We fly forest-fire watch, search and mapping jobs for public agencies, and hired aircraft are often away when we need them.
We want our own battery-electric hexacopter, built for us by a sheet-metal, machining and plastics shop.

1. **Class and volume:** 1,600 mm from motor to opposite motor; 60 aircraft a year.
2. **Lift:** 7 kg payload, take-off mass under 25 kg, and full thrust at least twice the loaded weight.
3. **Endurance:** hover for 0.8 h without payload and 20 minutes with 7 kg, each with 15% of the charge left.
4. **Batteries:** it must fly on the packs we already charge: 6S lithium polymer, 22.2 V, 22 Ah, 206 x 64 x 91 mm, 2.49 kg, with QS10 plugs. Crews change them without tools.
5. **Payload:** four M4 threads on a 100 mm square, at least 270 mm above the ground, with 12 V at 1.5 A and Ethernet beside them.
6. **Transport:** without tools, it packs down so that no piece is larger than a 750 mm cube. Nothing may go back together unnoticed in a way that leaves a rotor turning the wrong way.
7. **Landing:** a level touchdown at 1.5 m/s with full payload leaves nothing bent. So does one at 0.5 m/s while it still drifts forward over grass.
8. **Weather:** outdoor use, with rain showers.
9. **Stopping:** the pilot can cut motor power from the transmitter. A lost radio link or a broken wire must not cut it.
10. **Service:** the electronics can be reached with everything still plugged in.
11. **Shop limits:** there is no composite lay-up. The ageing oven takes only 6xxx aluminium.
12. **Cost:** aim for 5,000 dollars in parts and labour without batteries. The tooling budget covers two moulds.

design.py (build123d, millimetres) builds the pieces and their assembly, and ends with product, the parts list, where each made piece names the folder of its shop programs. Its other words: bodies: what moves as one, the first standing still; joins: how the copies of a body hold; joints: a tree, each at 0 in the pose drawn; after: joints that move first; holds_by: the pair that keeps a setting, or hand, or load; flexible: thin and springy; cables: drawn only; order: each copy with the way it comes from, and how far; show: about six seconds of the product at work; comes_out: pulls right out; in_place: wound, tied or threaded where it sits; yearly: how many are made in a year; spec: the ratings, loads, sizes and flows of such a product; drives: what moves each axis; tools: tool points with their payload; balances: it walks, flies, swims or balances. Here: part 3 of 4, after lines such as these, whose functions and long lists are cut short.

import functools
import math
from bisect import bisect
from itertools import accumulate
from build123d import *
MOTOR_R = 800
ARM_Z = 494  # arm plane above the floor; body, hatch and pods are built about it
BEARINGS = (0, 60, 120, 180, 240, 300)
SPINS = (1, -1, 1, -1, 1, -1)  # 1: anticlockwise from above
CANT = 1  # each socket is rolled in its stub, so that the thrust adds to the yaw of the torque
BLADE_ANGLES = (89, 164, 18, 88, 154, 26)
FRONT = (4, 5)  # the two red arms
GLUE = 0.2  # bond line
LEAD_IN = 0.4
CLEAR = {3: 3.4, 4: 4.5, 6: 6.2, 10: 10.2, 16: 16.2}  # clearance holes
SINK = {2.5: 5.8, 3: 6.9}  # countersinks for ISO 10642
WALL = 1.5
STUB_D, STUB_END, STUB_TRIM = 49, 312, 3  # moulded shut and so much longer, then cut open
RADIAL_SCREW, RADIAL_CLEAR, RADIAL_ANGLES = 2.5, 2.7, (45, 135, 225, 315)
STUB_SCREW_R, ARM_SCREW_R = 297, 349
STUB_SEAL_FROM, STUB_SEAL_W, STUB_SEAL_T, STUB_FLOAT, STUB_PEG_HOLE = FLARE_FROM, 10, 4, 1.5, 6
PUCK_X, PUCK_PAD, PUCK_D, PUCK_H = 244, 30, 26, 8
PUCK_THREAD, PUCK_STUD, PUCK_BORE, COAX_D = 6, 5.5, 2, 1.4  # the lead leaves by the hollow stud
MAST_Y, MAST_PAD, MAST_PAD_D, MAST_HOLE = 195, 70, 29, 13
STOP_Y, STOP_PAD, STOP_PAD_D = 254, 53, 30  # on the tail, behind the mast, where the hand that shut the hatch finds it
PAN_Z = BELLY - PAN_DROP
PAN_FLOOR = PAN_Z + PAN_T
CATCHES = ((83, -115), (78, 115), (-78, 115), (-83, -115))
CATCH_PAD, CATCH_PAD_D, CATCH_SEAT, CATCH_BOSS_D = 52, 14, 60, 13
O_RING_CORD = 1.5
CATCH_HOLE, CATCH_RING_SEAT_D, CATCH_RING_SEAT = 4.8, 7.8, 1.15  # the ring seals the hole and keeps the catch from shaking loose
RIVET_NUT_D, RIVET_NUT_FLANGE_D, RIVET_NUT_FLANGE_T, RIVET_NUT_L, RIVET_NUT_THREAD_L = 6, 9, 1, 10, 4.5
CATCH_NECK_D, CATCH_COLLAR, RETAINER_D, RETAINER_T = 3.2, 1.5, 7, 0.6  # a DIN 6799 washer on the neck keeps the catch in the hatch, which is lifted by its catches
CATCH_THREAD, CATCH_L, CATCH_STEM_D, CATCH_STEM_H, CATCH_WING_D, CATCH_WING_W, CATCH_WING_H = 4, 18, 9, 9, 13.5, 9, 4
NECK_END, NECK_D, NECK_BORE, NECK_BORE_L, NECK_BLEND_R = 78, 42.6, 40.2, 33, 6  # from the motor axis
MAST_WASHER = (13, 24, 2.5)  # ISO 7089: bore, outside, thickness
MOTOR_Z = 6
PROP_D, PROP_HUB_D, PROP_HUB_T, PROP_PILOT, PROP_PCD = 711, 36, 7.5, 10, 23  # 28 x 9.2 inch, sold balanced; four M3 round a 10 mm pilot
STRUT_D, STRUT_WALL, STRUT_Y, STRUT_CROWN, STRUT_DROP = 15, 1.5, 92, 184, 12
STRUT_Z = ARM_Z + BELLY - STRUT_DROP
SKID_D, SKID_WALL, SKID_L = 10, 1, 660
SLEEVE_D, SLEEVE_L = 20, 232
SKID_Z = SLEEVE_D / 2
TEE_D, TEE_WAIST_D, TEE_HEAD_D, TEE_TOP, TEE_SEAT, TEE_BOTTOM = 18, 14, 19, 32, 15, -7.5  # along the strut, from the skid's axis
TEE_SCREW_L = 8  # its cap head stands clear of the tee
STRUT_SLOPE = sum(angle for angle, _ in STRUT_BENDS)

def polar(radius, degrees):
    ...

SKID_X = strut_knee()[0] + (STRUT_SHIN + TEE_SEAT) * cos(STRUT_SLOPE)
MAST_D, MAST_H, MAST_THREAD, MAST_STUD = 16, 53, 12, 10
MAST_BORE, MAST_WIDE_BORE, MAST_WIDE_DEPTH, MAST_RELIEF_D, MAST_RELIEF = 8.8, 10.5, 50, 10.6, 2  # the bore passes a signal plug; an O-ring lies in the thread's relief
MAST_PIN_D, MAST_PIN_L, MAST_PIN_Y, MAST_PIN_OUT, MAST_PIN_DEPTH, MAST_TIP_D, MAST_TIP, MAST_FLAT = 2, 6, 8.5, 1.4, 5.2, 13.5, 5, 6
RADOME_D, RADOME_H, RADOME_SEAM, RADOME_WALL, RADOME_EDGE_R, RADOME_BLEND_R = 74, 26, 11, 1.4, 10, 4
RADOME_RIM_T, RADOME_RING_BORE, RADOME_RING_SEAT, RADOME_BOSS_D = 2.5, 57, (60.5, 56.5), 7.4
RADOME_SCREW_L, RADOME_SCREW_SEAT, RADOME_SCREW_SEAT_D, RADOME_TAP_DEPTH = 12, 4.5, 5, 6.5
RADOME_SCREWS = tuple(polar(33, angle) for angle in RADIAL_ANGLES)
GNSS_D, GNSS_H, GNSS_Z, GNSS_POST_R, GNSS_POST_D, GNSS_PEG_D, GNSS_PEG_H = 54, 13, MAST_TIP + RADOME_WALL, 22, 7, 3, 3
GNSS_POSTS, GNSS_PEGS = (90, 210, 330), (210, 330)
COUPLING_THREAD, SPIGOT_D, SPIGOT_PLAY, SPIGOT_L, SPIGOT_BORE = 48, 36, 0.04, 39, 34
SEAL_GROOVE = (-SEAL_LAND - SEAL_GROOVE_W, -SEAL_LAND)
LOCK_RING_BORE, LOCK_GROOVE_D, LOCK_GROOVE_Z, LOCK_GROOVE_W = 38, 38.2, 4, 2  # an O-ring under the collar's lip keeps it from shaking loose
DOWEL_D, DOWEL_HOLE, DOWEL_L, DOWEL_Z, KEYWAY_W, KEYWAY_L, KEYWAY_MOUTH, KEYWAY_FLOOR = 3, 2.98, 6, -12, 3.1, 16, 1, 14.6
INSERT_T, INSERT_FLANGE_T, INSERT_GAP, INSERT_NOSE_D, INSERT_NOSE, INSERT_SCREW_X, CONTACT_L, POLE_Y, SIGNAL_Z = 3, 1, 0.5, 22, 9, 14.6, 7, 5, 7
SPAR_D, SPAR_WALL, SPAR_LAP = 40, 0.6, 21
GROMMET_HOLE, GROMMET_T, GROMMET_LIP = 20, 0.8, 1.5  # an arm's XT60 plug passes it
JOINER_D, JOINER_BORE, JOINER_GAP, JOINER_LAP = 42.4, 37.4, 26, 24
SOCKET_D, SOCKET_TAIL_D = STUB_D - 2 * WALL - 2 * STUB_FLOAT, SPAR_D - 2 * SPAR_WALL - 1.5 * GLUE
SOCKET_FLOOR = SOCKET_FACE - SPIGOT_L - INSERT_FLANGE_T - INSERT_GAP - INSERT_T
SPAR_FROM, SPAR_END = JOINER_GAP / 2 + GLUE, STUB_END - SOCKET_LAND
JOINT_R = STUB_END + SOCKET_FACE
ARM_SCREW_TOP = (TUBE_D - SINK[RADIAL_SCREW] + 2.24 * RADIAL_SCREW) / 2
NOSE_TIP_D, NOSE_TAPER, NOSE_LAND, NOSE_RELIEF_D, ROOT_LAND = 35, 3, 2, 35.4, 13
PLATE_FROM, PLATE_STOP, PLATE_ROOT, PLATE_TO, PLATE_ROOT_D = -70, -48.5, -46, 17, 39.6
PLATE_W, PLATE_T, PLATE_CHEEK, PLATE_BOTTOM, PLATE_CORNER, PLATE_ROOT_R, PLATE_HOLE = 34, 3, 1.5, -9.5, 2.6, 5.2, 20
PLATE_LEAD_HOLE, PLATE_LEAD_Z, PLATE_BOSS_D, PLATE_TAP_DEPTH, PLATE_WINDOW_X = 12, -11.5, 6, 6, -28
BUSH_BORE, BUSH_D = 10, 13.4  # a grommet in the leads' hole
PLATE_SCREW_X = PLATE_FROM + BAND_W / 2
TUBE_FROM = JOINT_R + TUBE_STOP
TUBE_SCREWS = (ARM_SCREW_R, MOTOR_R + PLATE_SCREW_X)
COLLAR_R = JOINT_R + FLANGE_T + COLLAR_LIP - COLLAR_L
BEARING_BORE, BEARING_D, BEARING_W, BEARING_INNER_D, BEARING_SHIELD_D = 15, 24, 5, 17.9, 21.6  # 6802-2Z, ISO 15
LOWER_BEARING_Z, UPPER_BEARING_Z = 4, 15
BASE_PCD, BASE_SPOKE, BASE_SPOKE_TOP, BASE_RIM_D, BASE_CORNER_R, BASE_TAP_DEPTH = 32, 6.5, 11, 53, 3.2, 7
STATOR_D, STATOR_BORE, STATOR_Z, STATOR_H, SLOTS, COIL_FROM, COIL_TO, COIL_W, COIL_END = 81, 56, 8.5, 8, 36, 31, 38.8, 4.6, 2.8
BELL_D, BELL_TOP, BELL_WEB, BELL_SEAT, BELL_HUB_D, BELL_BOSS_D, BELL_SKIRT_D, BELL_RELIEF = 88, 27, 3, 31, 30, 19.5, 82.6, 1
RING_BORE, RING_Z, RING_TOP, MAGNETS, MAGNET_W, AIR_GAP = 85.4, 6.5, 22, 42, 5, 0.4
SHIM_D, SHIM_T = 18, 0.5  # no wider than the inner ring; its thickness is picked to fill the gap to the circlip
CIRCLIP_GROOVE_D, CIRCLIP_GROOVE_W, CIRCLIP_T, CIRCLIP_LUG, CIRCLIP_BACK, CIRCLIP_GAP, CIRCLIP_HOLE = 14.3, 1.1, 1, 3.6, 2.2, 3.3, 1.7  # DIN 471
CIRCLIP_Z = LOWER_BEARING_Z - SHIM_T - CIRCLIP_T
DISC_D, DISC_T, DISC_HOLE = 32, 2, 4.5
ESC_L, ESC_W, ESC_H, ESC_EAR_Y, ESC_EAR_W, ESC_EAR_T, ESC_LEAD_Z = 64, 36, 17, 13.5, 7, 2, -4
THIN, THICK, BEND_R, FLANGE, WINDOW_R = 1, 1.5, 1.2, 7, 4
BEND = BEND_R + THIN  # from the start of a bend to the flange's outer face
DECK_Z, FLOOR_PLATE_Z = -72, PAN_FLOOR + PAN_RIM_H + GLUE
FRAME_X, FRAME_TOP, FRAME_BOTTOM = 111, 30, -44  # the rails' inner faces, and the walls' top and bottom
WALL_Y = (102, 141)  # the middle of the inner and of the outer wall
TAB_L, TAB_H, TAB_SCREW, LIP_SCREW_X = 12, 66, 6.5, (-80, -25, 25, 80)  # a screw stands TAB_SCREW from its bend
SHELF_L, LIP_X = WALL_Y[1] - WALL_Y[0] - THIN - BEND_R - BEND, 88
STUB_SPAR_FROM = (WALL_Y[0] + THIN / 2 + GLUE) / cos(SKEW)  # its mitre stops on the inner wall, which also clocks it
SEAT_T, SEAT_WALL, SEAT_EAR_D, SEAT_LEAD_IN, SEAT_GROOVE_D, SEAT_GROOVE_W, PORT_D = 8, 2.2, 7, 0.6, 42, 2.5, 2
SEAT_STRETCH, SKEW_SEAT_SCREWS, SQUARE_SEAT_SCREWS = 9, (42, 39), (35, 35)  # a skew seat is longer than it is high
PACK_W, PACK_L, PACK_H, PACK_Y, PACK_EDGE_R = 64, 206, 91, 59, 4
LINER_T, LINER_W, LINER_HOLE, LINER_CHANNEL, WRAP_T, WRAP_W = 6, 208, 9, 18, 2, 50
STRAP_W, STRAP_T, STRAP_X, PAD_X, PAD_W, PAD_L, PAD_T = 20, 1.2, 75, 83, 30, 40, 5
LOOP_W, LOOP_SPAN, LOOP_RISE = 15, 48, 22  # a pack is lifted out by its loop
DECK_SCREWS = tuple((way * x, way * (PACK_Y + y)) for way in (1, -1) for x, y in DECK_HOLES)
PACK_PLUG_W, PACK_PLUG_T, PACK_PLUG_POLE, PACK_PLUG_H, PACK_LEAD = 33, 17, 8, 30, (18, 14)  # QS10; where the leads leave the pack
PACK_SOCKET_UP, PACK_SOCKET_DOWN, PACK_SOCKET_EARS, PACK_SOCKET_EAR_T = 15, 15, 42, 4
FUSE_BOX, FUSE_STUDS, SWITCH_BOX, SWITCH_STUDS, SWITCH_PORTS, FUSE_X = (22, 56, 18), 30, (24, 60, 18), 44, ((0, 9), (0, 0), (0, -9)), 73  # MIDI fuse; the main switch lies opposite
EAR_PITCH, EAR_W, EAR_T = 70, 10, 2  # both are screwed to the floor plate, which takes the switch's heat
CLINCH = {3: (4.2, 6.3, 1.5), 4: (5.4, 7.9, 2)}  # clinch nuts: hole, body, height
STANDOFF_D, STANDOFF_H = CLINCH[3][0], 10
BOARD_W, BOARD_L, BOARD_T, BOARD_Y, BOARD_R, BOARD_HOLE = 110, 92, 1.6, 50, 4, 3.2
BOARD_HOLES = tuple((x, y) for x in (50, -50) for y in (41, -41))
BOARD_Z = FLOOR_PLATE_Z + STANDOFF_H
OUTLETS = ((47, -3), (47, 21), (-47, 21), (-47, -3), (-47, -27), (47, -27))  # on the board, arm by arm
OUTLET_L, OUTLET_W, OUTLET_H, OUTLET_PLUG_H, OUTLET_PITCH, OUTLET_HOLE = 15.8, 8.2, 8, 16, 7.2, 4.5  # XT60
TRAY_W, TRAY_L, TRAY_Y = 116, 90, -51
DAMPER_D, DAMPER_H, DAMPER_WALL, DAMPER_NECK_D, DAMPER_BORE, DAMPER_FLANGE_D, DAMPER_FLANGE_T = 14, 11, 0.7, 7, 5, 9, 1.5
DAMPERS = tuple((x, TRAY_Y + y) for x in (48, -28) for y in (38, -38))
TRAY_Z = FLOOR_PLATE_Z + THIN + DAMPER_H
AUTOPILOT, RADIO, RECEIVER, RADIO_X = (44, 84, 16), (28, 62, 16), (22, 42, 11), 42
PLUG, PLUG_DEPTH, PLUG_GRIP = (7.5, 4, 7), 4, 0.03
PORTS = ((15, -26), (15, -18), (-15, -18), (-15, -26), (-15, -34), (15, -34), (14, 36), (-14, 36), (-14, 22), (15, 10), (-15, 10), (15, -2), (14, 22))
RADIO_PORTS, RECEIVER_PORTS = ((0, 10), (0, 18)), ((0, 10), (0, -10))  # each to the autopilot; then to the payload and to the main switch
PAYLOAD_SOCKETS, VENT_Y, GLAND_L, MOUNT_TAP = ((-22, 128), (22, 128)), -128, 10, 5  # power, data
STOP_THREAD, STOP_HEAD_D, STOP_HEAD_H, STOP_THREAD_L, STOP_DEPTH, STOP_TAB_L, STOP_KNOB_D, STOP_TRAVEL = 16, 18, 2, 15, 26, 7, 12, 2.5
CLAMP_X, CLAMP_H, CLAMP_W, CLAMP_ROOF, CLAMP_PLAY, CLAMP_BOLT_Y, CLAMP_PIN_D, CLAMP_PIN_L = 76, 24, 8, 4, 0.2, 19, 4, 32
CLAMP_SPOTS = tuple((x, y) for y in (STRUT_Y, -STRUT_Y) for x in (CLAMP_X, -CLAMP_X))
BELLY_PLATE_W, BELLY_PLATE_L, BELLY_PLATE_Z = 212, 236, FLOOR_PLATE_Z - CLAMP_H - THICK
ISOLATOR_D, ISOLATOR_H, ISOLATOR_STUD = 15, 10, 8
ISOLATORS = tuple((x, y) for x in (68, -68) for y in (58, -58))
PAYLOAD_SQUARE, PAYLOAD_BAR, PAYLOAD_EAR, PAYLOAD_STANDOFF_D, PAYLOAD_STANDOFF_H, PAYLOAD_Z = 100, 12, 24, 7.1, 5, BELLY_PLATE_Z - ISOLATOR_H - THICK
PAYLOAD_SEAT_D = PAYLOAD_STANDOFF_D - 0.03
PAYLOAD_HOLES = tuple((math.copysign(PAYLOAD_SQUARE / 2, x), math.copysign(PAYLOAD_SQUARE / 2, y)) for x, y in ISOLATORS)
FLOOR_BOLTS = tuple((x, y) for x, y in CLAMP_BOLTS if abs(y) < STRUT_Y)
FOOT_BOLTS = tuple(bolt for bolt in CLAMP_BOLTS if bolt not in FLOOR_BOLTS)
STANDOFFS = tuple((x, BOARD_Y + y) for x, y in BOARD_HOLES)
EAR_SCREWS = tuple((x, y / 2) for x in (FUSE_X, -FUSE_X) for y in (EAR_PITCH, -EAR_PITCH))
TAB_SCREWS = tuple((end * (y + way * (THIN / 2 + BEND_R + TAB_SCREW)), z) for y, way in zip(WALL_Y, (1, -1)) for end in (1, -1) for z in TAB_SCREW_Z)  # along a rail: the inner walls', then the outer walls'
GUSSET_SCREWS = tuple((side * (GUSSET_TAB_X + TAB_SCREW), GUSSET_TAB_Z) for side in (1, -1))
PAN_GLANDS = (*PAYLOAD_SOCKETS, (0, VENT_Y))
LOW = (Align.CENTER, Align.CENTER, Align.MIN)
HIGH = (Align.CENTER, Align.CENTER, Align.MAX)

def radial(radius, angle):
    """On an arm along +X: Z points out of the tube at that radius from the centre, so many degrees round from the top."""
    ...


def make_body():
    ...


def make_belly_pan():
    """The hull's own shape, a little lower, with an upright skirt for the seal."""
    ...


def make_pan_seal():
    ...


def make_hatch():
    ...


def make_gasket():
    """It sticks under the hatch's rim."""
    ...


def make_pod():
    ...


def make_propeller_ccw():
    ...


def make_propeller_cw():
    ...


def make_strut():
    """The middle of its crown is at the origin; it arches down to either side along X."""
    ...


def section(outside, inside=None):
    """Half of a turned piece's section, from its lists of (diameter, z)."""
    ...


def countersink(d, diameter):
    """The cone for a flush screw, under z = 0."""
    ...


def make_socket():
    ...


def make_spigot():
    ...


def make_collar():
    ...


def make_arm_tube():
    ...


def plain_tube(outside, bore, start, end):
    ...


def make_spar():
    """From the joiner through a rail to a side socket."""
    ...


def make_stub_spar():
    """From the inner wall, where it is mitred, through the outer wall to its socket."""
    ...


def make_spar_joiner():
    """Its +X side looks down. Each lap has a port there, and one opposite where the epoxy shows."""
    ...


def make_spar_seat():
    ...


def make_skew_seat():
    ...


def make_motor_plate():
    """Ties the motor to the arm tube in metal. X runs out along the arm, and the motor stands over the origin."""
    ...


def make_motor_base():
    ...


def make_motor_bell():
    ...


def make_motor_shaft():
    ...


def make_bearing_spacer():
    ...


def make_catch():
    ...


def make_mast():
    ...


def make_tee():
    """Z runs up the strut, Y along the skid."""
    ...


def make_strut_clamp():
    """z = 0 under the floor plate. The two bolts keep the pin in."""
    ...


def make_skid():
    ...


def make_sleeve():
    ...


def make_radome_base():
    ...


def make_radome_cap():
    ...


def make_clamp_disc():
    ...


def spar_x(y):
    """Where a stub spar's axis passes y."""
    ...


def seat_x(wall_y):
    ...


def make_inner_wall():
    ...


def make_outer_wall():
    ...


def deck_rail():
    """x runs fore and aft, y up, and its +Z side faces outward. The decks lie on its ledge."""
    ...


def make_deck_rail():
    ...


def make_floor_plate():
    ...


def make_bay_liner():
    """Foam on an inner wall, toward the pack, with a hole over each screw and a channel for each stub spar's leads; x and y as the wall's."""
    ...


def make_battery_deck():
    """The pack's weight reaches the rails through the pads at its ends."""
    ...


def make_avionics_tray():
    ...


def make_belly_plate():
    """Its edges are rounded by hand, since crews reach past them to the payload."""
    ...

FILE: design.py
def make_payload_plate():
    """Its edges are rounded by hand, as the belly plate's are."""
    with BuildPart() as plate:
        with BuildSketch():
            Rectangle(PAYLOAD_SQUARE + PAYLOAD_BAR, PAYLOAD_SQUARE + PAYLOAD_BAR)
            Rectangle(PAYLOAD_SQUARE - PAYLOAD_BAR, PAYLOAD_SQUARE - PAYLOAD_BAR, mode=Mode.SUBTRACT)
            for hole, isolator in zip(PAYLOAD_HOLES, ISOLATORS):
                SlotCenterPoint((Vector(hole) + Vector(isolator)) / 2, isolator, PAYLOAD_EAR)
            with Locations(*ISOLATORS):
                Circle(CLEAR[4] / 2, mode=Mode.SUBTRACT)
            with Locations(*PAYLOAD_HOLES):
                Circle(PAYLOAD_SEAT_D / 2, mode=Mode.SUBTRACT)
        extrude(amount=THICK)
    return plate.part

def make_power_board():
    with BuildPart() as board:
        with BuildSketch():
            RectangleRounded(BOARD_W, BOARD_L, BOARD_R)
            with Locations(*BOARD_HOLES):
                Circle(BOARD_HOLE / 2, mode=Mode.SUBTRACT)
            with Locations(*OUTLETS):
                with GridLocations(0, OUTLET_PITCH, 1, 2):
                    Circle(OUTLET_HOLE / 2, mode=Mode.SUBTRACT)
        extrude(amount=BOARD_T)
    return board.part


# ================================================================ bought units
def make_stator():
    """Laminated core with its 36 coils."""
    with BuildPart() as stator:
        with BuildSketch(Plane.XY.offset(STATOR_Z)):
            Circle(STATOR_D / 2)
            Circle(STATOR_BORE / 2, mode=Mode.SUBTRACT)
            with PolarLocations((COIL_FROM + STATOR_D / 2) / 2 + 1, SLOTS, 180 / SLOTS):
                Rectangle(STATOR_D / 2 - COIL_FROM, 1.6, mode=Mode.SUBTRACT)
        extrude(amount=STATOR_H)
        with BuildSketch(Plane.XY.offset(STATOR_Z - COIL_END)):
            with PolarLocations((COIL_FROM + COIL_TO) / 2, SLOTS):
                Rectangle(COIL_TO - COIL_FROM, COIL_W)
        extrude(amount=STATOR_H + 2 * COIL_END)
    return stator.part


def make_magnet_ring():
    """Steel flux ring with its 42 magnets."""
    inside = STATOR_D / 2 + AIR_GAP
    with BuildPart() as ring:
        with BuildSketch(Plane.XY.offset(RING_Z)):
            Circle(BELL_D / 2)
            Circle(RING_BORE / 2, mode=Mode.SUBTRACT)
        extrude(amount=RING_TOP - RING_Z)
        with BuildSketch(Plane.XY.offset(STATOR_Z - 0.5)):
            with PolarLocations(inside, MAGNETS):
                Rectangle(RING_BORE / 2 - inside + 0.2, MAGNET_W, align=(Align.MIN, Align.CENTER))
        extrude(amount=STATOR_H + 1)
    return ring.part


def make_bearing_inner():
    with BuildPart() as ring:
        revolve(section(((BEARING_INNER_D, 0), (BEARING_INNER_D, BEARING_W)), ((BEARING_BORE, 0), (BEARING_BORE, BEARING_W))), axis=Axis.Z)
    return ring.part


def make_bearing_outer():
    """With the balls and the two shields, which lie 0.3 back."""
    bore, shield = BEARING_INNER_D + 0.06, 0.3
    with BuildPart() as ring:
        outside = ((BEARING_D - 0.6, 0), (BEARING_D, 0.3), (BEARING_D, BEARING_W - 0.3), (BEARING_D - 0.6, BEARING_W))
        inside = ((BEARING_SHIELD_D, 0), (BEARING_SHIELD_D, shield), (bore, shield), (bore, BEARING_W - shield), (BEARING_SHIELD_D, BEARING_W - shield), (BEARING_SHIELD_D, BEARING_W))
        revolve(section(outside, inside), axis=Axis.Z)
    return ring.part


def make_shim():
    with BuildPart() as shim:
        Cylinder(SHIM_D / 2, SHIM_T, align=LOW)
        Cylinder(BEARING_BORE / 2 + 0.05, SHIM_T, align=LOW, mode=Mode.SUBTRACT)
    return shim.part


def make_circlip():
    inner, lug = CIRCLIP_GROOVE_D / 2, 3.4
    with BuildPart() as clip:
        with BuildSketch():
            with Locations((0, 0.2 * CIRCLIP_BACK)):
                Circle(inner + 0.8 * CIRCLIP_BACK)
            Rectangle(CIRCLIP_GAP + 2 * lug, inner + CIRCLIP_LUG, align=(Align.CENTER, Align.MAX))
            Circle(inner + CIRCLIP_LUG, mode=Mode.INTERSECT)
            Circle(inner, mode=Mode.SUBTRACT)
            Rectangle(CIRCLIP_GAP, BEARING_D, align=(Align.CENTER, Align.MAX), mode=Mode.SUBTRACT)
            with Locations(*[polar(inner + CIRCLIP_LUG / 2, angle) for angle in (-68, -112)]):
                Circle(CIRCLIP_HOLE / 2, mode=Mode.SUBTRACT)
        extrude(amount=CIRCLIP_T)
    return clip.part


def make_speed_controller():
    """Hangs from z = 0, with a notch on each side for a screw; finned below."""
    with BuildPart() as case:
        with BuildSketch():
            RectangleRounded(ESC_L, ESC_W, 3)
        extrude(amount=-ESC_H)
        with BuildSketch(Plane.XY.offset(-ESC_EAR_T)):
            with GridLocations(0, 2 * ESC_EAR_Y + ESC_EAR_W, 1, 2):
                SlotCenterToCenter(ESC_EAR_W, ESC_EAR_W, rotation=90)
        extrude(amount=-ESC_H, mode=Mode.SUBTRACT)
        with GridLocations(0, 2 * ESC_EAR_Y, 1, 2):
            Cylinder(CLEAR[3] / 2, ESC_H, mode=Mode.SUBTRACT)
        with Locations((0, 0, -ESC_H)):
            with GridLocations(0, 5, 1, 6):
                Box(ESC_L, 2.5, 3, align=LOW, mode=Mode.SUBTRACT)
    return case.part


def contacts():
    """Two power poles and the signal pin of an arm's plug pair: x, y, diameter."""
    return (0, POLE_Y, 4), (0, -POLE_Y, 4), (-SIGNAL_Z, 0, 2)


def dowel_groove(length):
    """Lets an insert pass the dowel."""
    with BuildPart() as groove:
        with Locations((0, KEYWAY_FLOOR)):
            Box(KEYWAY_W + 2 * KEYWAY_MOUTH, DOWEL_L, length, align=(Align.CENTER, Align.MIN, Align.MIN))
    return groove.part


def make_socket_insert():
    """Its contacts float, and find the pins."""
    with BuildPart() as insert:
        Cylinder((SPIGOT_D - GLUE / 2) / 2, INSERT_T, align=LOW)
        chamfer(insert.edges().sort_by(Axis.Z)[0], LEAD_IN)
        Cylinder(INSERT_NOSE_D / 2, INSERT_T + INSERT_NOSE, align=LOW)
        chamfer(insert.edges().sort_by(Axis.Z)[-1], 1)
        add(dowel_groove(INSERT_T), mode=Mode.SUBTRACT)
        with Locations((INSERT_SCREW_X, 0, INSERT_T), (-INSERT_SCREW_X, 0, INSERT_T)):
            Cylinder(RADIAL_CLEAR / 2, INSERT_T, align=HIGH, mode=Mode.SUBTRACT)
            add(countersink(RADIAL_SCREW, 2.24 * RADIAL_SCREW), mode=Mode.SUBTRACT)
        for x, y, d in contacts():
            with Locations((x, y, INSERT_T + INSERT_NOSE)):
                Cylinder(d / 2 + 0.02, INSERT_NOSE, align=HIGH, mode=Mode.SUBTRACT)
                Cone(d / 2, d / 2 + LEAD_IN, LEAD_IN, align=HIGH, mode=Mode.SUBTRACT)
    return insert.part


def make_plug_insert():
    """Its lug lies in the end of the spigot's slot, in line with the dowel."""
    with BuildPart() as insert:
        Cylinder(NOSE_TIP_D / 2, INSERT_FLANGE_T, align=LOW)
        Cylinder((SPIGOT_BORE - GLUE / 2) / 2, INSERT_FLANGE_T + KEYWAY_L, align=LOW)
        with Locations(Location((0, 0, INSERT_FLANGE_T + KEYWAY_L - KEYWAY_W / 2), (-90, 0, 0))):
            Cylinder(DOWEL_D / 2, NOSE_TIP_D / 2, align=LOW)
        add(dowel_groove(INSERT_FLANGE_T + KEYWAY_L - KEYWAY_W - LEAD_IN), mode=Mode.SUBTRACT)
        Cylinder(INSERT_NOSE_D / 2 + 0.2, INSERT_NOSE, align=LOW, mode=Mode.SUBTRACT)
        for x, y, d in contacts():
            with Locations((x, y, INSERT_NOSE)):
                Cylinder(d / 2, CONTACT_L, align=HIGH)
    return insert.part


def make_battery():
    with BuildPart() as pack:
        Box(PACK_L, PACK_W, PACK_H, align=LOW)
        fillet(pack.edges().filter_by(Axis.X), PACK_EDGE_R)
        chamfer(pack.faces().filter_by(Plane.YZ).edges(), 1.5)
    return pack.part


def make_battery_pad():
    with BuildPart() as pad:
        Box(PAD_W, PAD_L, PAD_T, align=LOW)
    return pad.part


def make_strap():
    """Round a pack, its pad and the deck; z = 0 under the deck."""
    height = THIN + PAD_T + PACK_H
    with BuildPart() as strap:
        with BuildSketch(Plane.YZ) as band:
            with Locations((0, height / 2)):
                Rectangle(PACK_W + 2 * STRAP_T, height + 2 * STRAP_T)
                Rectangle(PACK_W, height, mode=Mode.SUBTRACT)
            levels = band.vertices().group_by(Axis.Y)
            fillet(levels[3], PACK_EDGE_R + STRAP_T)
            fillet(levels[2], PACK_EDGE_R)
            fillet(levels[0], STRAP_T)
        extrude(amount=STRAP_W / 2, both=True)
    return strap.part


def make_lifting_loop():
    """Webbing round a pack, with a bight sewn on top for two fingers; z = 0 under the pack."""
    with BuildPart() as loop:
        with BuildSketch(Plane.YZ):
            for grow, mode in ((STRAP_T, Mode.ADD), (0, Mode.SUBTRACT)):
                with Locations((0, PACK_H)):
                    Ellipse(LOOP_SPAN / 2 + grow, LOOP_RISE + grow, mode=mode)
            for grow, mode in ((STRAP_T, Mode.ADD), (0, Mode.SUBTRACT)):
                with Locations((0, PACK_H / 2)):
                    RectangleRounded(PACK_W + 2 * grow, PACK_H + 2 * grow, PACK_EDGE_R + grow, mode=mode)
        extrude(amount=LOOP_W / 2, both=True)
    return loop.part


def keyed(length, width):
    """The outline of an XT plug: two corners are cut, so that it enters one way only."""
    with BuildSketch() as outline:
        Rectangle(length, width)
        chamfer(outline.vertices().group_by(Axis.X)[0], width / 4)
    return outline.sketch


def make_pack_socket():
    """Its ears lie under the shelf, below z = 0."""
    with BuildPart() as socket:
        with BuildSketch(Plane.XY.offset(-PACK_SOCKET_DOWN)):
            RectangleRounded(PACK_PLUG_W, PACK_PLUG_T, 1)
        extrude(amount=PACK_SOCKET_DOWN + PACK_SOCKET_UP)
        with BuildSketch():
            RectangleRounded(PACK_SOCKET_EARS + 9, PACK_PLUG_T + 2, 2)
            with GridLocations(PACK_SOCKET_EARS, 0, 2, 1):
                Circle(3 / 2, mode=Mode.SUBTRACT)  # M3
        extrude(amount=-PACK_SOCKET_EAR_T)
        extrude(Pos(0, 0, PACK_SOCKET_UP) * keyed(PACK_PLUG_W - 3, PACK_PLUG_T - 3), amount=-PACK_SOCKET_UP, mode=Mode.SUBTRACT)
    return socket.part


def make_pack_plug():
    with BuildPart() as plug:
        extrude(keyed(PACK_PLUG_W, PACK_PLUG_T), amount=PACK_PLUG_H)
        extrude(keyed(PACK_PLUG_W - 3, PACK_PLUG_T - 3 + PLUG_GRIP), amount=1 - PACK_SOCKET_UP)
    return plug.part


def ears():
    """The foot of the fuse holder and of the main switch."""
    with BuildPart() as foot:
        with BuildSketch():
            SlotCenterToCenter(EAR_PITCH, EAR_W, rotation=90)
            with GridLocations(0, EAR_PITCH, 1, 2):
                Circle(CLEAR[3] / 2, mode=Mode.SUBTRACT)
        extrude(amount=EAR_T)
    return foot.part


def make_main_fuse():
    """The holder with its lid shut; the leads enter over the two studs."""
    with BuildPart() as holder:
        Box(*FUSE_BOX, align=LOW)
        fillet(holder.edges().filter_by(Axis.Z), 4)
        chamfer(holder.faces().sort_by(Axis.Z)[-1].edges(), 1)
        add(ears())
    return holder.part


def make_joiner_grommet():
    """Edging round the hole in the joiner, which lies along X; the hole opens toward +Z."""
    outer, inner = JOINER_D / 2, JOINER_BORE / 2
    with BuildPart() as grommet:
        for radius, mode in ((outer + GROMMET_T, Mode.ADD), (outer, Mode.SUBTRACT), (inner, Mode.ADD), (inner - GROMMET_T, Mode.SUBTRACT)):
            Cylinder(radius, SPAR_D, rotation=(0, 90, 0), mode=mode)
        Cylinder(GROMMET_HOLE / 2 + GROMMET_LIP, SPAR_D, align=LOW, mode=Mode.INTERSECT)
        with BuildPart():
            Cylinder(outer, SPAR_D, rotation=(0, 90, 0))
            Cylinder(inner, SPAR_D, rotation=(0, 90, 0), mode=Mode.SUBTRACT)
            Cylinder(GROMMET_HOLE / 2, SPAR_D, align=LOW, mode=Mode.INTERSECT)
        Cylinder(GROMMET_HOLE / 2 - GROMMET_T, SPAR_D, align=LOW, mode=Mode.SUBTRACT)
    return grommet.part


def flat_grommet(flange_d, hole, bore, wall):
    """In a wall that stands on z = 0."""
    with BuildPart() as grommet:
        outside = ((flange_d, -GROMMET_T), (flange_d, 0), (hole, 0), (hole, wall), (flange_d, wall), (flange_d, wall + GROMMET_T))
        revolve(section(outside, ((bore, -GROMMET_T), (bore, wall + GROMMET_T))), axis=Axis.Z)
    return grommet.part


def make_grommet():
    return flat_grommet(GROMMET_HOLE + 2 * GROMMET_LIP, GROMMET_HOLE, GROMMET_HOLE - 2 * GROMMET_T, THIN)


def make_lead_bush():
    return flat_grommet(BUSH_D, PLATE_LEAD_HOLE, BUSH_BORE, PLATE_ROOT - PLATE_STOP)


def make_stub_seal():
    return plain_tube(SPAR_D + 2 * STUB_SEAL_T, SPAR_D, 0, STUB_SEAL_W)


def make_spar_wrap():
    return plain_tube(SPAR_D + 2 * WRAP_T, SPAR_D, -WRAP_W / 2, WRAP_W / 2)


def make_arm_outlet():
    with BuildPart() as outlet:
        extrude(keyed(OUTLET_L, OUTLET_W), amount=OUTLET_H)
        extrude(Pos(0, 0, OUTLET_H) * keyed(OUTLET_L - 2, OUTLET_W - 2), amount=-6.5, mode=Mode.SUBTRACT)
        with GridLocations(OUTLET_PITCH, 0, 2, 1):  # solder pins
            Cylinder(OUTLET_HOLE / 2 - 0.1, BOARD_T + 1.5, align=HIGH)
    return outlet.part


def make_outlet_plug():
    with BuildPart() as plug:
        extrude(keyed(OUTLET_L, OUTLET_W), amount=OUTLET_PLUG_H)
        extrude(keyed(OUTLET_L - 2, OUTLET_W - 2 + PLUG_GRIP), amount=-6)
    return plug.part


def avionics(size, ports):
    """A cased unit with keyed sockets in its lid."""
    with BuildPart() as case:
        Box(*size, align=LOW)
        fillet(case.edges().filter_by(Axis.Z), 3)
        chamfer(case.faces().sort_by(Axis.Z)[-1].edges(), 0.8)
        extrude([Pos(x, y, size[2]) * keyed(*PLUG[:2]).face() for x, y in ports], amount=-PLUG_DEPTH, mode=Mode.SUBTRACT)
    return case.part


def make_autopilot():
    return avionics(AUTOPILOT, PORTS)


def make_radio():
    return avionics(RADIO, RADIO_PORTS)


def make_receiver():
    return avionics(RECEIVER, RECEIVER_PORTS)


def make_main_switch():
    """The leads enter over two covered studs; the sockets are for the stop button, the autopilot and the control receiver."""
    with BuildPart() as switch:
        add(avionics(SWITCH_BOX, SWITCH_PORTS))
        add(ears())
    return switch.part


def make_stop_switch():
    """Its head stands on z = 0."""
    with BuildPart() as switch:
        Cylinder(STOP_HEAD_D / 2, STOP_HEAD_H, align=LOW)
        chamfer(switch.edges().sort_by(Axis.Z)[-1], 0.8)
        Cylinder(STOP_THREAD / 2, STOP_THREAD_L, align=HIGH)
        Cylinder(STOP_THREAD / 2 - 1, STOP_DEPTH, align=HIGH)
        with Locations(*[(x, y, -STOP_DEPTH) for x, y in ((0, 0), (4, 0), (-4, 0), (0, 4), (0, -4))]):  # solder tabs
            Box(0.5, 2.8, STOP_TAB_L, align=HIGH)
        with Locations((0, 0, STOP_HEAD_H)):
            Cylinder(STOP_KNOB_D / 2 + 0.1, 2 * STOP_TRAVEL, align=HIGH, mode=Mode.SUBTRACT)
    return switch.part


def make_stop_button():
    with BuildPart() as button:
        with Locations((0, 0, STOP_HEAD_H - STOP_TRAVEL)):
            Cylinder(STOP_KNOB_D / 2, STOP_TRAVEL + 0.3, align=LOW)
        fillet(button.edges().sort_by(Axis.Z)[-1], 0.25)
    return button.part


def make_signal_plug():
    with BuildPart() as plug:
        extrude(keyed(PLUG[0], PLUG[1] + PLUG_GRIP), amount=PLUG[2])
    return plug.part


def make_gnss_module():
    with BuildPart() as module:
        Cylinder(GNSS_D / 2, GNSS_H - 6, align=LOW)
        Box(35, 35, GNSS_H, align=LOW)  # ceramic patch
        with Locations(*[polar(GNSS_POST_R, angle) for angle in GNSS_PEGS]):
            Cylinder(GNSS_PEG_D / 2, GNSS_PEG_H + 1, align=LOW, mode=Mode.SUBTRACT)
    return module.part


def make_puck():
    with BuildPart() as puck:
        Cylinder(PUCK_D / 2, PUCK_H, align=LOW)
        fillet(puck.edges().sort_by(Axis.Z)[-1], PUCK_H / 2)
        Cylinder(PUCK_THREAD / 2, PUCK_STUD, align=HIGH)
        Cylinder(PUCK_BORE / 2, PUCK_STUD, align=HIGH, mode=Mode.SUBTRACT)
    return puck.part


def make_damper():
    """A hollow ball that stands on z = 0, with a neck and a flange at each end."""
    neck, flange, bore, end = DAMPER_NECK_D / 2, DAMPER_FLANGE_D / 2, DAMPER_BORE / 2, THIN + DAMPER_FLANGE_T
    with BuildPart() as ball:
        with BuildSketch(Plane.XZ):
            with BuildLine():
                outside = ThreePointArc((flange, 0), (DAMPER_D / 2, DAMPER_H / 2), (flange, DAMPER_H))
                inside = ThreePointArc((flange, DAMPER_H - 1), (DAMPER_D / 2 - DAMPER_WALL, DAMPER_H / 2), (flange, 1))
                foot = ((neck, 0), (neck, -THIN), (flange, -THIN), (neck, -end), (bore, -end), (bore, 1))
                Polyline(outside @ 0, *foot, inside @ 1)
                Polyline(outside @ 1, *((r, DAMPER_H - z) for r, z in foot), inside @ 0)
            make_face()
        revolve(axis=Axis.Z)
    return ball.part


def make_isolator():
    """A stud below z = 0, a tapped bush in the top."""
    with BuildPart() as mount:
        Cylinder(ISOLATOR_D / 2, ISOLATOR_H, align=LOW)
        Cylinder(4 / 2, ISOLATOR_STUD, align=HIGH)  # M4
        with Locations((0, 0, ISOLATOR_H)):
            Cylinder(4 / 2, MOUNT_TAP, align=HIGH, mode=Mode.SUBTRACT)
    return mount.part


def m8_socket(pins, pin_d):
    with BuildPart() as socket:
        Cylinder(7, 3, align=LOW)
        Cylinder(10 / 2, GLAND_L, align=HIGH)
        with Locations((0, 0, 3)):
            Cylinder(4, 7, align=HIGH, mode=Mode.SUBTRACT)
            Cylinder(2.7, 7, align=HIGH)
            with PolarLocations(1.75, pins, 45):
                Cylinder(pin_d / 2, 6, align=HIGH, mode=Mode.SUBTRACT)
    return socket.part


def make_vent():
    with BuildPart() as vent:
        with BuildSketch():
            RegularPolygon(7, 6, major_radius=False)
        extrude(amount=5)
        Cylinder(10 / 2, GLAND_L, align=HIGH)
        Cylinder(2.5, GLAND_L, align=HIGH, mode=Mode.SUBTRACT)
    return vent.part


# ================================================================ standard parts
def button_screw(d, length):
    """ISO 7380."""
    head_d, head_h, key = {2.5: (4.7, 1.4, 1.5), 3: (5.7, 1.65, 2), 4: (7.6, 2.2, 2.5)}[d]
    with BuildPart() as screw:
        with BuildSketch(Plane.XZ):
            with BuildLine():
                dome = RadiusArc((head_d / 2, 0.15 * head_h), (0.22 * head_d, head_h), -0.55 * head_d)
                Polyline(dome @ 1, (0, head_h), (0, -length), (0.38 * d, -length), (d / 2, 0.12 * d - length), (d / 2, 0), (head_d / 2, 0), dome @ 0)
            make_face()
        revolve(axis=Axis.Z)
        with BuildSketch(Plane.XY.offset(head_h)):
            RegularPolygon(key / 2, 6, major_radius=False)
        extrude(amount=-0.65 * head_h, mode=Mode.SUBTRACT)
    return screw.part


def cap_screw(d, length):
    """ISO 4762."""
    head_d, key = {2.5: (4.5, 2), 3: (5.5, 2.5)}[d]
    with BuildPart() as screw:
        revolve(section(((0.8 * d, -length), (d, 0.1 * d - length), (d, 0), (head_d, 0), (head_d, 0.9 * d), (head_d - 0.2 * d, d))), axis=Axis.Z)
        with BuildSketch(Plane.XY.offset(d)):
            RegularPolygon(key / 2, 6, major_radius=False)
        extrude(amount=-0.5 * d, mode=Mode.SUBTRACT)
    return screw.part


def cheese_screw(d, length):
    """Slotted."""
    head_d, head_h, slot_w, slot_depth = {2.5: (4.5, 1.8, 0.6, 0.7)}[d]
    with BuildPart() as screw:
        revolve(section(((0.8 * d, -length), (d, 0.1 * d - length), (d, 0), (head_d, 0), (head_d, head_h))), axis=Axis.Z)
        with Locations((0, 0, head_h)):
            Box(2 * head_d, slot_w, slot_depth, align=HIGH, mode=Mode.SUBTRACT)
    return screw.part


def sunk_screw(d, length):
    """ISO 10642."""
    key = {2.5: 1.5, 3: 2}[d]
    with BuildPart() as screw:
        revolve(section(((0.8 * d, -length), (d, 0.1 * d - length), (d, -0.62 * d), (2.24 * d, 0))), axis=Axis.Z)
        with BuildSketch():
            RegularPolygon(key / 2, 6, major_radius=False)
        extrude(amount=-0.4 * d, mode=Mode.SUBTRACT)
    return screw.part


def nut(d, flats, height, ring=0):
    with BuildPart() as piece:
        with BuildSketch():
            RegularPolygon(flats / 2, 6, major_radius=False)
        extrude(amount=height)
        Cylinder(0.46 * flats, height + ring, align=LOW)
        Cylinder(d / 2, height + ring, align=LOW, mode=Mode.SUBTRACT)
    return piece.part


def make_mast_washer():
    bore, outside, thickness = MAST_WASHER
    with BuildPart() as piece:
        Cylinder(outside / 2, thickness, align=LOW)
        Cylinder(bore / 2, thickness, align=LOW, mode=Mode.SUBTRACT)
    return piece.part


def make_retainer():
    """DIN 6799, open toward +X."""
    with BuildPart() as piece:
        with BuildSketch():
            Circle(RETAINER_D / 2)
            Circle(CATCH_NECK_D / 2, mode=Mode.SUBTRACT)
            Rectangle(RETAINER_D, 0.85 * CATCH_NECK_D, align=(Align.MIN, Align.CENTER), mode=Mode.SUBTRACT)
        extrude(amount=RETAINER_T)
    return piece.part


def make_rivet_nut():
    with BuildPart() as piece:
        outside = ((RIVET_NUT_D - 0.1, -RIVET_NUT_L), (RIVET_NUT_D - 0.1, 0), (RIVET_NUT_FLANGE_D, 0), (RIVET_NUT_FLANGE_D, RIVET_NUT_FLANGE_T))
        inside = ((CATCH_THREAD, -RIVET_NUT_L), (CATCH_THREAD, RIVET_NUT_THREAD_L - RIVET_NUT_L), (4.7, RIVET_NUT_THREAD_L - RIVET_NUT_L), (4.7, RIVET_NUT_FLANGE_T))
        revolve(section(outside, inside), axis=Axis.Z)
    return piece.part


def clinch_nut(d):
    hole, body, height = CLINCH[d]
    with BuildPart() as piece:
        revolve(section(((hole, -0.9), (hole, 0), (body, 0), (body, height)), ((d, -0.9), (d, height))), axis=Axis.Z)
    return piece.part


def standoff(d, outside, height):
    with BuildPart() as piece:
        Cylinder(outside / 2, height, align=LOW)
        Cylinder(d / 2, height, align=LOW, mode=Mode.SUBTRACT)
    return piece.part


def pin(d, length):
    """ISO 2338."""
    with BuildPart() as piece:
        Cylinder(d / 2, length, align=LOW)
        chamfer(piece.edges().filter_by(GeomType.CIRCLE), 0.1 * d)
    return piece.part


def o_ring(bore):
    with BuildPart() as ring:
        Torus((bore + O_RING_CORD) / 2, O_RING_CORD / 2)
    return ring.part


# ================================================================ places
CENTRE = Pos(0, 0, ARM_Z)
ARMS = [CENTRE * Rot(0, 0, bearing) for bearing in BEARINGS]
CANTED = [arm * Rot(spin * CANT, 0, 0) for arm, spin in zip(ARMS, SPINS)]
KEYED = [arm * Rot(90 - 90 * spin, 0, 0) for arm, spin in zip(CANTED, SPINS)]  # a clockwise rotor's coupling lies the other way up
PODS = [arm * Pos(MOTOR_R, 0, 0) for arm in CANTED]
MOTORS = [pod * Pos(0, 0, MOTOR_Z) for pod in PODS]
ROTORS = [motor * Rot(0, 0, angle - bearing) for motor, angle, bearing in zip(MOTORS, BLADE_ANGLES, BEARINGS)]
ALL = range(len(BEARINGS))
WHITE = [k for k in ALL if k not in FRONT]
SIDES = (Rot(0, 0, 0), Rot(0, 0, 180))
FLIP = Rot(180, 0, 0)
DIAGONALS = [k for k in ALL if BEARINGS[k] % 180]
FLANKS = [k for k in ALL if k not in DIAGONALS]
RAILS = [CENTRE * side * Location(Plane.YZ.offset(FRAME_X)) for side in SIDES]
INNER_WALLS, OUTER_WALLS = ([CENTRE * side * Location((0, y - THIN / 2, 0), (-90, 0, 180)) for side in SIDES] for y in WALL_Y)
SPAR_SEATS = [rail * Pos(0, 0, THIN + SEAT_T / 2) for rail in RAILS]
SKEW_SEATS = [wall * side * Pos(seat_x(y), 0, THIN + SEAT_T / 2) for walls, y in zip((INNER_WALLS, OUTER_WALLS), WALL_Y) for wall in walls for side in SIDES]
LIP_SCREWS = [wall * Pos(x, FRAME_BOTTOM + BEND + TAB_SCREW, 0) for wall in INNER_WALLS for x in LIP_SCREW_X]
DECKS = [CENTRE * side * Pos(0, PACK_Y, DECK_Z) for side in SIDES]
PACK_SOCKETS = [CENTRE * side * Pos(0, WALL_Y[1] - THIN / 2 - BEND_R - SHELF_L / 2, FRAME_BOTTOM) for side in SIDES]
SWITCH, FUSE = (CENTRE * Pos(x, 0, FLOOR_PLATE_Z + THIN) for x in (FUSE_X, -FUSE_X))
STOP = CENTRE * Pos(0, STOP_Y, STOP_PAD)
PUCKS = [CENTRE * side * Pos(PUCK_X, 0, PUCK_PAD) for side in SIDES]
BOARD = CENTRE * Pos(0, BOARD_Y, BOARD_Z)
TRAY = CENTRE * Pos(0, TRAY_Y, TRAY_Z + THIN)
MAST = CENTRE * Pos(0, MAST_Y, MAST_PAD)
TEES = [Pos(side * SKID_X, y, SKID_Z) * Rot(0, side * (STRUT_SLOPE - 90), 0) for y in (STRUT_Y, -STRUT_Y) for side in (1, -1)]
SLEEVE_Y = STRUT_Y + TEE_HEAD_D / 2 + 0.5 + SLEEVE_L / 2
UNITS = (
    ("Flight controller-1", TRAY, AUTOPILOT, PORTS), ("Radio-1", TRAY * Pos(RADIO_X, 0, 0), RADIO, RADIO_PORTS),
    ("Control receiver-1", TRAY * Pos(-RADIO_X, 0, 0), RECEIVER, RECEIVER_PORTS), ("Main switch-1", SWITCH, SWITCH_BOX, SWITCH_PORTS),
)
PLUG_SEATS = [(name, place * Pos(x, y, size[2] - PLUG_DEPTH)) for name, place, size, ports in UNITS for x, y in ports]
INSERT_R = STUB_END + SOCKET_FLOOR
PLUG_INSERT_R = JOINT_R - SPIGOT_L - INSERT_FLANGE_T


def along(radius):
    """On an arm: a turned piece's Z points outward, and its X down."""
    return Pos(radius, 0, 0) * Rot(0, 90, 0)


def four(place, radius):
    return [place * Pos(*polar(radius, angle), 0) for angle in RADIAL_ANGLES]


def seat_screws(place, pitch):
    """Through the sheet, from its other side."""
    return [place * Pos(x * pitch[0] / 2, y * pitch[1] / 2, -SEAT_T / 2 - THIN) * FLIP for x in (1, -1) for y in (1, -1)]


if __name__ == "__main__":
    socket, spigot, collar, arm_tube, pod, dowel = make_socket(), make_spigot(), make_collar(), make_arm_tube(), make_pod(), pin(DOWEL_D, DOWEL_L)
    arm_ring, lock_ring, catch_ring, retainer = o_ring(SPIGOT_D), o_ring(LOCK_RING_BORE), o_ring(CATCH_THREAD), make_retainer()
    spar, stub_spar, stub_seal, spar_wrap, grommet = make_spar(), make_stub_spar(), make_stub_seal(), make_spar_wrap(), make_grommet()
    battery_deck, battery_pad, bay_liner, lifting_loop = make_battery_deck(), make_battery_pad(), make_bay_liner(), make_lifting_loop()
    socket_insert, plug_insert, motor_plate, lead_bush, speed_controller = make_socket_insert(), make_plug_insert(), make_motor_plate(), make_lead_bush(), make_speed_controller()
    motor_base, stator, magnet_ring, motor_bell, motor_shaft = make_motor_base(), make_stator(), make_magnet_ring(), make_motor_bell(), make_motor_shaft()
    bearing_inner, bearing_outer, bearing_spacer, shim, circlip = make_bearing_inner(), make_bearing_outer(), make_bearing_spacer(), make_shim(), make_circlip()
    propeller_ccw, propeller_cw, clamp_disc = make_propeller_ccw(), make_propeller_cw(), make_clamp_disc()
    deck_rail, inner, outer, spar_seat, skew_seat = make_deck_rail(), make_inner_wall(), make_outer_wall(), make_spar_seat(), make_skew_seat()
    strut, strut_clamp, clamp_pin, tee, skid, sleeve, isolator = make_strut(), make_strut_clamp(), pin(CLAMP_PIN_D, CLAMP_PIN_L), make_tee(), make_skid(), make_sleeve(), make_isolator()
    battery, strap, pack_socket, pack_plug, arm_outlet, outlet_plug = make_battery(), make_strap(), make_pack_socket(), make_pack_plug(), make_arm_outlet(), make_outlet_plug()
    catch, rivet_nut, puck, damper, signal_plug = make_catch(), make_rivet_nut(), make_puck(), make_damper(), make_signal_plug()
    stub_screw, arm_screw, insert_screw, motor_screw = cap_screw(RADIAL_SCREW, 3), sunk_screw(RADIAL_SCREW, 4), sunk_screw(RADIAL_SCREW, 6), sunk_screw(3, 8)
    tee_screw, radome_screw = cap_screw(3, TEE_SCREW_L), cheese_screw(RADIAL_SCREW, RADOME_SCREW_L)
    m25x5, m3x5, m3x6, m3x16, m4x6, m4x30 = (button_screw(*size) for size in ((2.5, 5), (3, 5), (3, 6), (3, 16), (4, 6), (4, 30)))
    lock_nut, panel_nut, puck_nut, clinch_m3, clinch_m4 = nut(4, 7, 3.2, 1.8), nut(10, 14, 3), nut(PUCK_THREAD, 10, 3), clinch_nut(3), clinch_nut(4)
    board_standoff, payload_standoff = standoff(3, STANDOFF_D, STANDOFF_H), standoff(4, PAYLOAD_STANDOFF_D, PAYLOAD_STANDOFF_H)

    assembly = Compound(children=[
        CENTRE * make_body(),  # Body-1
        CENTRE * make_hatch(),  # Hatch-1
        CENTRE * make_gasket(),  # Hatch gasket-1

        *[CENTRE * Pos(x, y, CATCH_SEAT) * catch for x, y in CATCHES],  # Catch
        *[CENTRE * Pos(x, y, CATCH_SEAT - CATCH_RING_SEAT / 2) * catch_ring for x, y in CATCHES],  # Catch O-ring
        *[CENTRE * Pos(x, y, CATCH_PAD + RIVET_NUT_FLANGE_T) * retainer for x, y in CATCHES],  # Catch retainer
        *[CENTRE * Pos(x, y, CATCH_PAD) * rivet_nut for x, y in CATCHES],  # Rivet nut
        *[place * puck for place in PUCKS],  # Link antenna
        *[place * Pos(0, 0, -WALL) * FLIP * puck_nut for place in PUCKS],  # Antenna nut
        MAST * make_mast(),  # Mast-1
        MAST * Pos(0, MAST_PIN_Y, -MAST_PIN_OUT) * pin(MAST_PIN_D, MAST_PIN_L),  # Mast pin-1
        MAST * Pos(0, 0, MAST_H) * make_radome_base(),  # Radome base-1
        MAST * Pos(0, 0, MAST_H) * make_radome_cap(),  # Radome cap-1
        MAST * Pos(0, 0, MAST_H + RADOME_SEAM - CATCH_RING_SEAT / 2) * o_ring(RADOME_RING_BORE),  # Radome O-ring-1
        *[MAST * Pos(x, y, MAST_H + RADOME_SCREW_SEAT) * FLIP * radome_screw for x, y in RADOME_SCREWS],  # Radome screw
        MAST * Pos(0, 0, MAST_H + GNSS_Z) * make_gnss_module(),  # Satellite receiver-1
        MAST * Pos(0, 0, -WALL / 2) * o_ring(MAST_RELIEF_D - 0.1),  # Mast O-ring-1
        MAST * Pos(0, 0, -WALL) * FLIP * make_mast_washer(),  # Mast washer-1
        MAST * Pos(0, 0, -WALL - MAST_WASHER[2]) * FLIP * nut(MAST_THREAD, 17, 4),  # Mast nut-1
        CENTRE * make_belly_pan(),  # Belly pan-1
        CENTRE * make_pan_seal(),  # Pan seal-1
        *[CENTRE * Pos(x, y, PAN_FLOOR) * panel_nut for x, y in PAN_GLANDS],  # Panel nut
        CENTRE * Pos(*PAYLOAD_SOCKETS[0], PAN_Z) * FLIP * m8_socket(4, 1),  # Payload socket-1
        CENTRE * Pos(*PAYLOAD_SOCKETS[1], PAN_Z) * FLIP * m8_socket(8, 0.6),  # Payload data socket-1
        CENTRE * Pos(0, VENT_Y, PAN_Z) * FLIP * make_vent(),  # Vent-1
        STOP * make_stop_switch(),  # Stop switch-1
        STOP * make_stop_button(),  # Stop button-1
        STOP * Pos(0, 0, -WALL) * FLIP * nut(STOP_THREAD, 18, 3),  # Stop switch nut-1
        *[rail * deck_rail for rail in RAILS],  # Deck rail
        *[wall * inner for wall in INNER_WALLS],  # Inner wall
        *[wall * outer for wall in OUTER_WALLS],  # Outer wall
        *[place * spar_seat for place in SPAR_SEATS],  # Spar seat
        *[place * skew_seat for place in SKEW_SEATS],  # Skew seat
        *[place * m3x5 for ring in SKEW_SEATS for place in seat_screws(ring, SKEW_SEAT_SCREWS)],  # Seat screw
        *[place * m3x5 for ring in SPAR_SEATS for place in seat_screws(ring, SQUARE_SEAT_SCREWS)],  # Seat screw
        *[rail * Pos(x, y, THIN) * m3x5 for rail in RAILS for x, y in TAB_SCREWS],  # Tab screw
        *[rail * Pos(x, y, -THIN) * FLIP * clinch_m3 for rail in RAILS for x, y in TAB_SCREWS],  # Tab nut
        *[place * FLIP * m3x5 for place in LIP_SCREWS],  # Lip screw
        *[place * Pos(0, 0, 2 * THIN) * clinch_m3 for place in LIP_SCREWS],  # Lip nut
        *[wall * Pos(x, y, THIN) * m3x5 for wall in OUTER_WALLS for x, y in GUSSET_SCREWS],  # Gusset screw
        *[wall * Pos(x, y, -THIN) * FLIP * clinch_m3 for wall in OUTER_WALLS for x, y in GUSSET_SCREWS],  # Gusset nut
        *[wall * Pos(0, 0, -LINER_T) * bay_liner for wall in INNER_WALLS],  # Bay liner
        *[wall * side * Pos(spar_x(WALL_Y[0]), 0, 0) * grommet for wall in INNER_WALLS for side in SIDES],  # Grommet
        *[ARMS[k] * along(SPAR_FROM) * spar for k in FLANKS],  # Spar
        *[ARMS[k] * Rot(180 * (k % 3 == 2), 0, 0) * along(STUB_SPAR_FROM) * stub_spar for k in DIAGONALS],  # Stub spar
        CENTRE * along(0) * make_spar_joiner(),  # Spar joiner-1
        CENTRE * FLIP * make_joiner_grommet(),  # Joiner grommet-1
        *[ARMS[k] * along(STRAP_X) * spar_wrap for k in FLANKS],  # Spar wrap
        *[arm * along(STUB_SEAL_FROM) * stub_seal for arm in ARMS],  # Stub seal
        CENTRE * Pos(0, 0, FLOOR_PLATE_Z) * make_floor_plate(),  # Floor plate-1
        *[CENTRE * Pos(x, y, FLOOR_PLATE_Z) * board_standoff for x, y in STANDOFFS],  # Standoff
        FUSE * make_main_fuse(),  # Main fuse-1
        SWITCH * make_main_switch(),  # Main switch-1
        *[CENTRE * Pos(x, y, FLOOR_PLATE_Z + THIN + EAR_T) * m3x5 for x, y in EAR_SCREWS],  # Floor screw
        *[CENTRE * Pos(x, y, FLOOR_PLATE_Z) * FLIP * clinch_m3 for x, y in EAR_SCREWS],  # Floor nut
        BOARD * make_power_board(),  # Power board-1
        *[BOARD * Pos(x, y, BOARD_T) * m3x6 for x, y in BOARD_HOLES],  # Board screw
        *[BOARD * Pos(x, y, BOARD_T) * Rot(0, 0, 90) * arm_outlet for x, y in OUTLETS],  # Arm outlet
        *[BOARD * Pos(x, y, BOARD_T + OUTLET_H) * Rot(0, 0, 90) * outlet_plug for x, y in OUTLETS],  # Outlet plug
        *[CENTRE * Pos(x, y, FLOOR_PLATE_Z + THIN) * damper for x, y in DAMPERS],  # Damper
        TRAY * Pos(0, 0, -THIN) * make_avionics_tray(),  # Avionics tray-1
        TRAY * make_autopilot(),  # Flight controller-1
        TRAY * Pos(RADIO_X, 0, 0) * make_radio(),  # Radio-1
        TRAY * Pos(-RADIO_X, 0, 0) * make_receiver(),  # Control receiver-1
        *[place * signal_plug for _, place in PLUG_SEATS],  # Signal plug
        *[CENTRE * Pos(x, y, DECK_Z - THIN) * FLIP * clinch_m3 for x, y in DECK_SCREWS],  # Clinch nut
        *[deck * battery_deck for deck in DECKS],  # Battery deck
        *[CENTRE * Pos(x, y, DECK_Z + THIN) * m3x5 for x, y in DECK_SCREWS],  # Deck screw
        *[place * pack_socket for place in PACK_SOCKETS],  # Battery socket
        *[place * Pos(x / 2, 0, THIN) * m3x5 for place in PACK_SOCKETS for x in (PACK_SOCKET_EARS, -PACK_SOCKET_EARS)],  # Socket screw
        *[place * Pos(0, 0, PACK_SOCKET_UP) * pack_plug for place in PACK_SOCKETS],  # Battery plug
        *[deck * Pos(x, 0, THIN) * battery_pad for deck in DECKS for x in (PAD_X, -PAD_X)],  # Battery pad
        *[deck * Pos(0, 0, THIN + PAD_T) * battery for deck in DECKS],  # Battery
        *[deck * Pos(0, 0, THIN + PAD_T) * lifting_loop for deck in DECKS],  # Lifting loop
        *[deck * Pos(x, 0, 0) * strap for deck in DECKS for x in (STRAP_X, -STRAP_X)],  # Strap
        *[Pos(0, y, STRUT_Z) * strut for y in (STRUT_Y, -STRUT_Y)],  # Strut
        *[CENTRE * Pos(x, y, FLOOR_PLATE_Z) * strut_clamp for x, y in CLAMP_SPOTS],  # Strut clamp
        *[Location((x, y + CLAMP_PIN_L / 2, STRUT_Z), (90, 0, 0)) * clamp_pin for x, y in CLAMP_SPOTS],  # Clamp pin
        *[place * tee for place in TEES],  # Tee
        *[place * Rot(0, 90, 0) * Pos(0, 0, SKID_D / 2 + TEE_SCREW_L) * tee_screw for place in TEES],  # Tee screw
        *[side * Pos(SKID_X, 0, SKID_Z) * Rot(90, 0, 0) * skid for side in SIDES],  # Skid
        *[Pos(x, -SLEEVE_Y, SKID_Z) * Rot(90, 0, 0) * sleeve for x in (SKID_X, -SKID_X)],  # Front sleeve
        *[Pos(x, SLEEVE_Y, SKID_Z) * Rot(90, 0, 0) * sleeve for x in (SKID_X, -SKID_X)],  # Rear sleeve
        CENTRE * Pos(0, 0, BELLY_PLATE_Z) * make_belly_plate(),  # Belly plate-1
        *[CENTRE * Pos(x, y, BELLY_PLATE_Z) * FLIP * m4x30 for x, y in FLOOR_BOLTS + FOOT_BOLTS],  # Clamp bolt
        *[CENTRE * Pos(x, y, FLOOR_PLATE_Z + THIN) * clinch_m4 for x, y in FLOOR_BOLTS],  # Clamp nut
        *[CENTRE * Pos(x, y, FLOOR_PLATE_Z + 2 * THIN) * clinch_m4 for x, y in FOOT_BOLTS],  # Clamp nut
        *[CENTRE * Pos(x, y, BELLY_PLATE_Z) * FLIP * isolator for x, y in ISOLATORS],  # Isolator
        *[CENTRE * Pos(x, y, BELLY_PLATE_Z + THICK) * lock_nut for x, y in ISOLATORS],  # Isolator nut
        CENTRE * Pos(0, 0, PAYLOAD_Z) * make_payload_plate(),  # Payload plate-1
        *[CENTRE * Pos(x, y, PAYLOAD_Z) * FLIP * m4x6 for x, y in ISOLATORS],  # Payload screw
        *[CENTRE * Pos(x, y, PAYLOAD_Z + THICK) * FLIP * payload_standoff for x, y in PAYLOAD_HOLES],  # Payload standoff
        *[arm * along(STUB_END) * socket for arm in KEYED],  # Socket
        *[arm * radial(STUB_END + DOWEL_Z, -90) * Pos(0, 0, KEYWAY_FLOOR + LEAD_IN) * dowel for arm in KEYED],  # Dowel
        *[arm * along(INSERT_R) * socket_insert for arm in KEYED],  # Socket insert
        *[arm * along(INSERT_R + INSERT_T) * Pos(x, 0, 0) * insert_screw for arm in KEYED for x in (INSERT_SCREW_X, -INSERT_SCREW_X)],  # Insert screw
        *[arm * radial(STUB_SCREW_R, angle) * Pos(0, 0, SOCKET_D / 2) * stub_screw for arm in CANTED for angle in RADIAL_ANGLES],  # Stub screw
        *[arm * along(JOINT_R) * spigot for arm in KEYED],  # Spigot
        *[arm * along(JOINT_R + sum(SEAL_GROOVE) / 2) * arm_ring for arm in ARMS],  # Arm O-ring
        *[arm * along(JOINT_R + LOCK_GROOVE_Z + LOCK_GROOVE_W / 2) * lock_ring for arm in ARMS],  # Collar O-ring
        *[arm * along(PLUG_INSERT_R) * plug_insert for arm in KEYED],  # Plug insert
        *[arm * along(COLLAR_R) * collar for arm in ARMS],  # Collar
        *[CANTED[k] * along(TUBE_FROM) * arm_tube for k in WHITE],  # Arm tube
        *[CANTED[k] * along(TUBE_FROM) * arm_tube for k in FRONT],  # Front arm tube
        *[arm * radial(radius, angle) * Pos(0, 0, ARM_SCREW_TOP) * arm_screw for arm in CANTED for radius in TUBE_SCREWS for angle in RADIAL_ANGLES],  # Arm screw
        *[PODS[k] * pod for k in WHITE],  # Pod
        *[PODS[k] * pod for k in FRONT],  # Front pod
        *[place * radial(PLATE_SCREW_X, 180) * Pos(0, 0, NECK_D / 2) * m25x5 for place in PODS],  # Pod screw
        *[place * motor_plate for place in PODS],  # Motor plate
        *[place * Pos(0, 0, PLATE_LEAD_Z) * along(PLATE_STOP) * lead_bush for place in PODS],  # Lead bush
        *[place * Pos(0, 0, PLATE_BOTTOM) * speed_controller for place in PODS],  # Speed controller
        *[place * Pos(0, y, PLATE_BOTTOM - ESC_EAR_T) * FLIP * m3x6 for place in PODS for y in (ESC_EAR_Y, -ESC_EAR_Y)],  # Controller screw
        *[motor * motor_base for motor in MOTORS],  # Motor base
        *[place * FLIP * motor_screw for motor in MOTORS for place in four(motor * Pos(0, 0, (SINK[3] - 2.24 * 3) / 2 - PLATE_T), BASE_PCD / 2)],  # Motor screw
        *[motor * stator for motor in MOTORS],  # Stator
        *[motor * Pos(0, 0, z) * bearing_outer for motor in MOTORS for z in (LOWER_BEARING_Z, UPPER_BEARING_Z)],  # Bearing outer ring
        *[motor * Pos(0, 0, z) * bearing_inner for motor in MOTORS for z in (LOWER_BEARING_Z, UPPER_BEARING_Z)],  # Bearing inner ring
        *[rotor * motor_shaft for rotor in ROTORS],  # Motor shaft
        *[rotor * Pos(0, 0, LOWER_BEARING_Z + BEARING_W) * bearing_spacer for rotor in ROTORS],  # Bearing spacer
        *[rotor * Pos(0, 0, LOWER_BEARING_Z - SHIM_T) * shim for rotor in ROTORS],  # Shim
        *[rotor * Pos(0, 0, CIRCLIP_Z) * circlip for rotor in ROTORS],  # Circlip
        *[rotor * motor_bell for rotor in ROTORS],  # Motor bell
        *[rotor * magnet_ring for rotor in ROTORS],  # Magnet ring
        *[ROTORS[k] * Pos(0, 0, BELL_SEAT) * propeller_ccw for k in ALL if SPINS[k] > 0],  # Propeller CCW
        *[ROTORS[k] * Pos(0, 0, BELL_SEAT) * propeller_cw for k in ALL if SPINS[k] < 0],  # Propeller CW
        *[rotor * Pos(0, 0, BELL_SEAT + PROP_HUB_T) * clamp_disc for rotor in ROTORS],  # Clamp disc
        *[place * m3x16 for rotor in ROTORS for place in four(rotor * Pos(0, 0, BELL_SEAT + PROP_HUB_T + DISC_T), PROP_PCD / 2)],  # Propeller screw
    ])


# ================================================================ product
UP, DOWN = [0, 0, 1], [0, 0, -1]
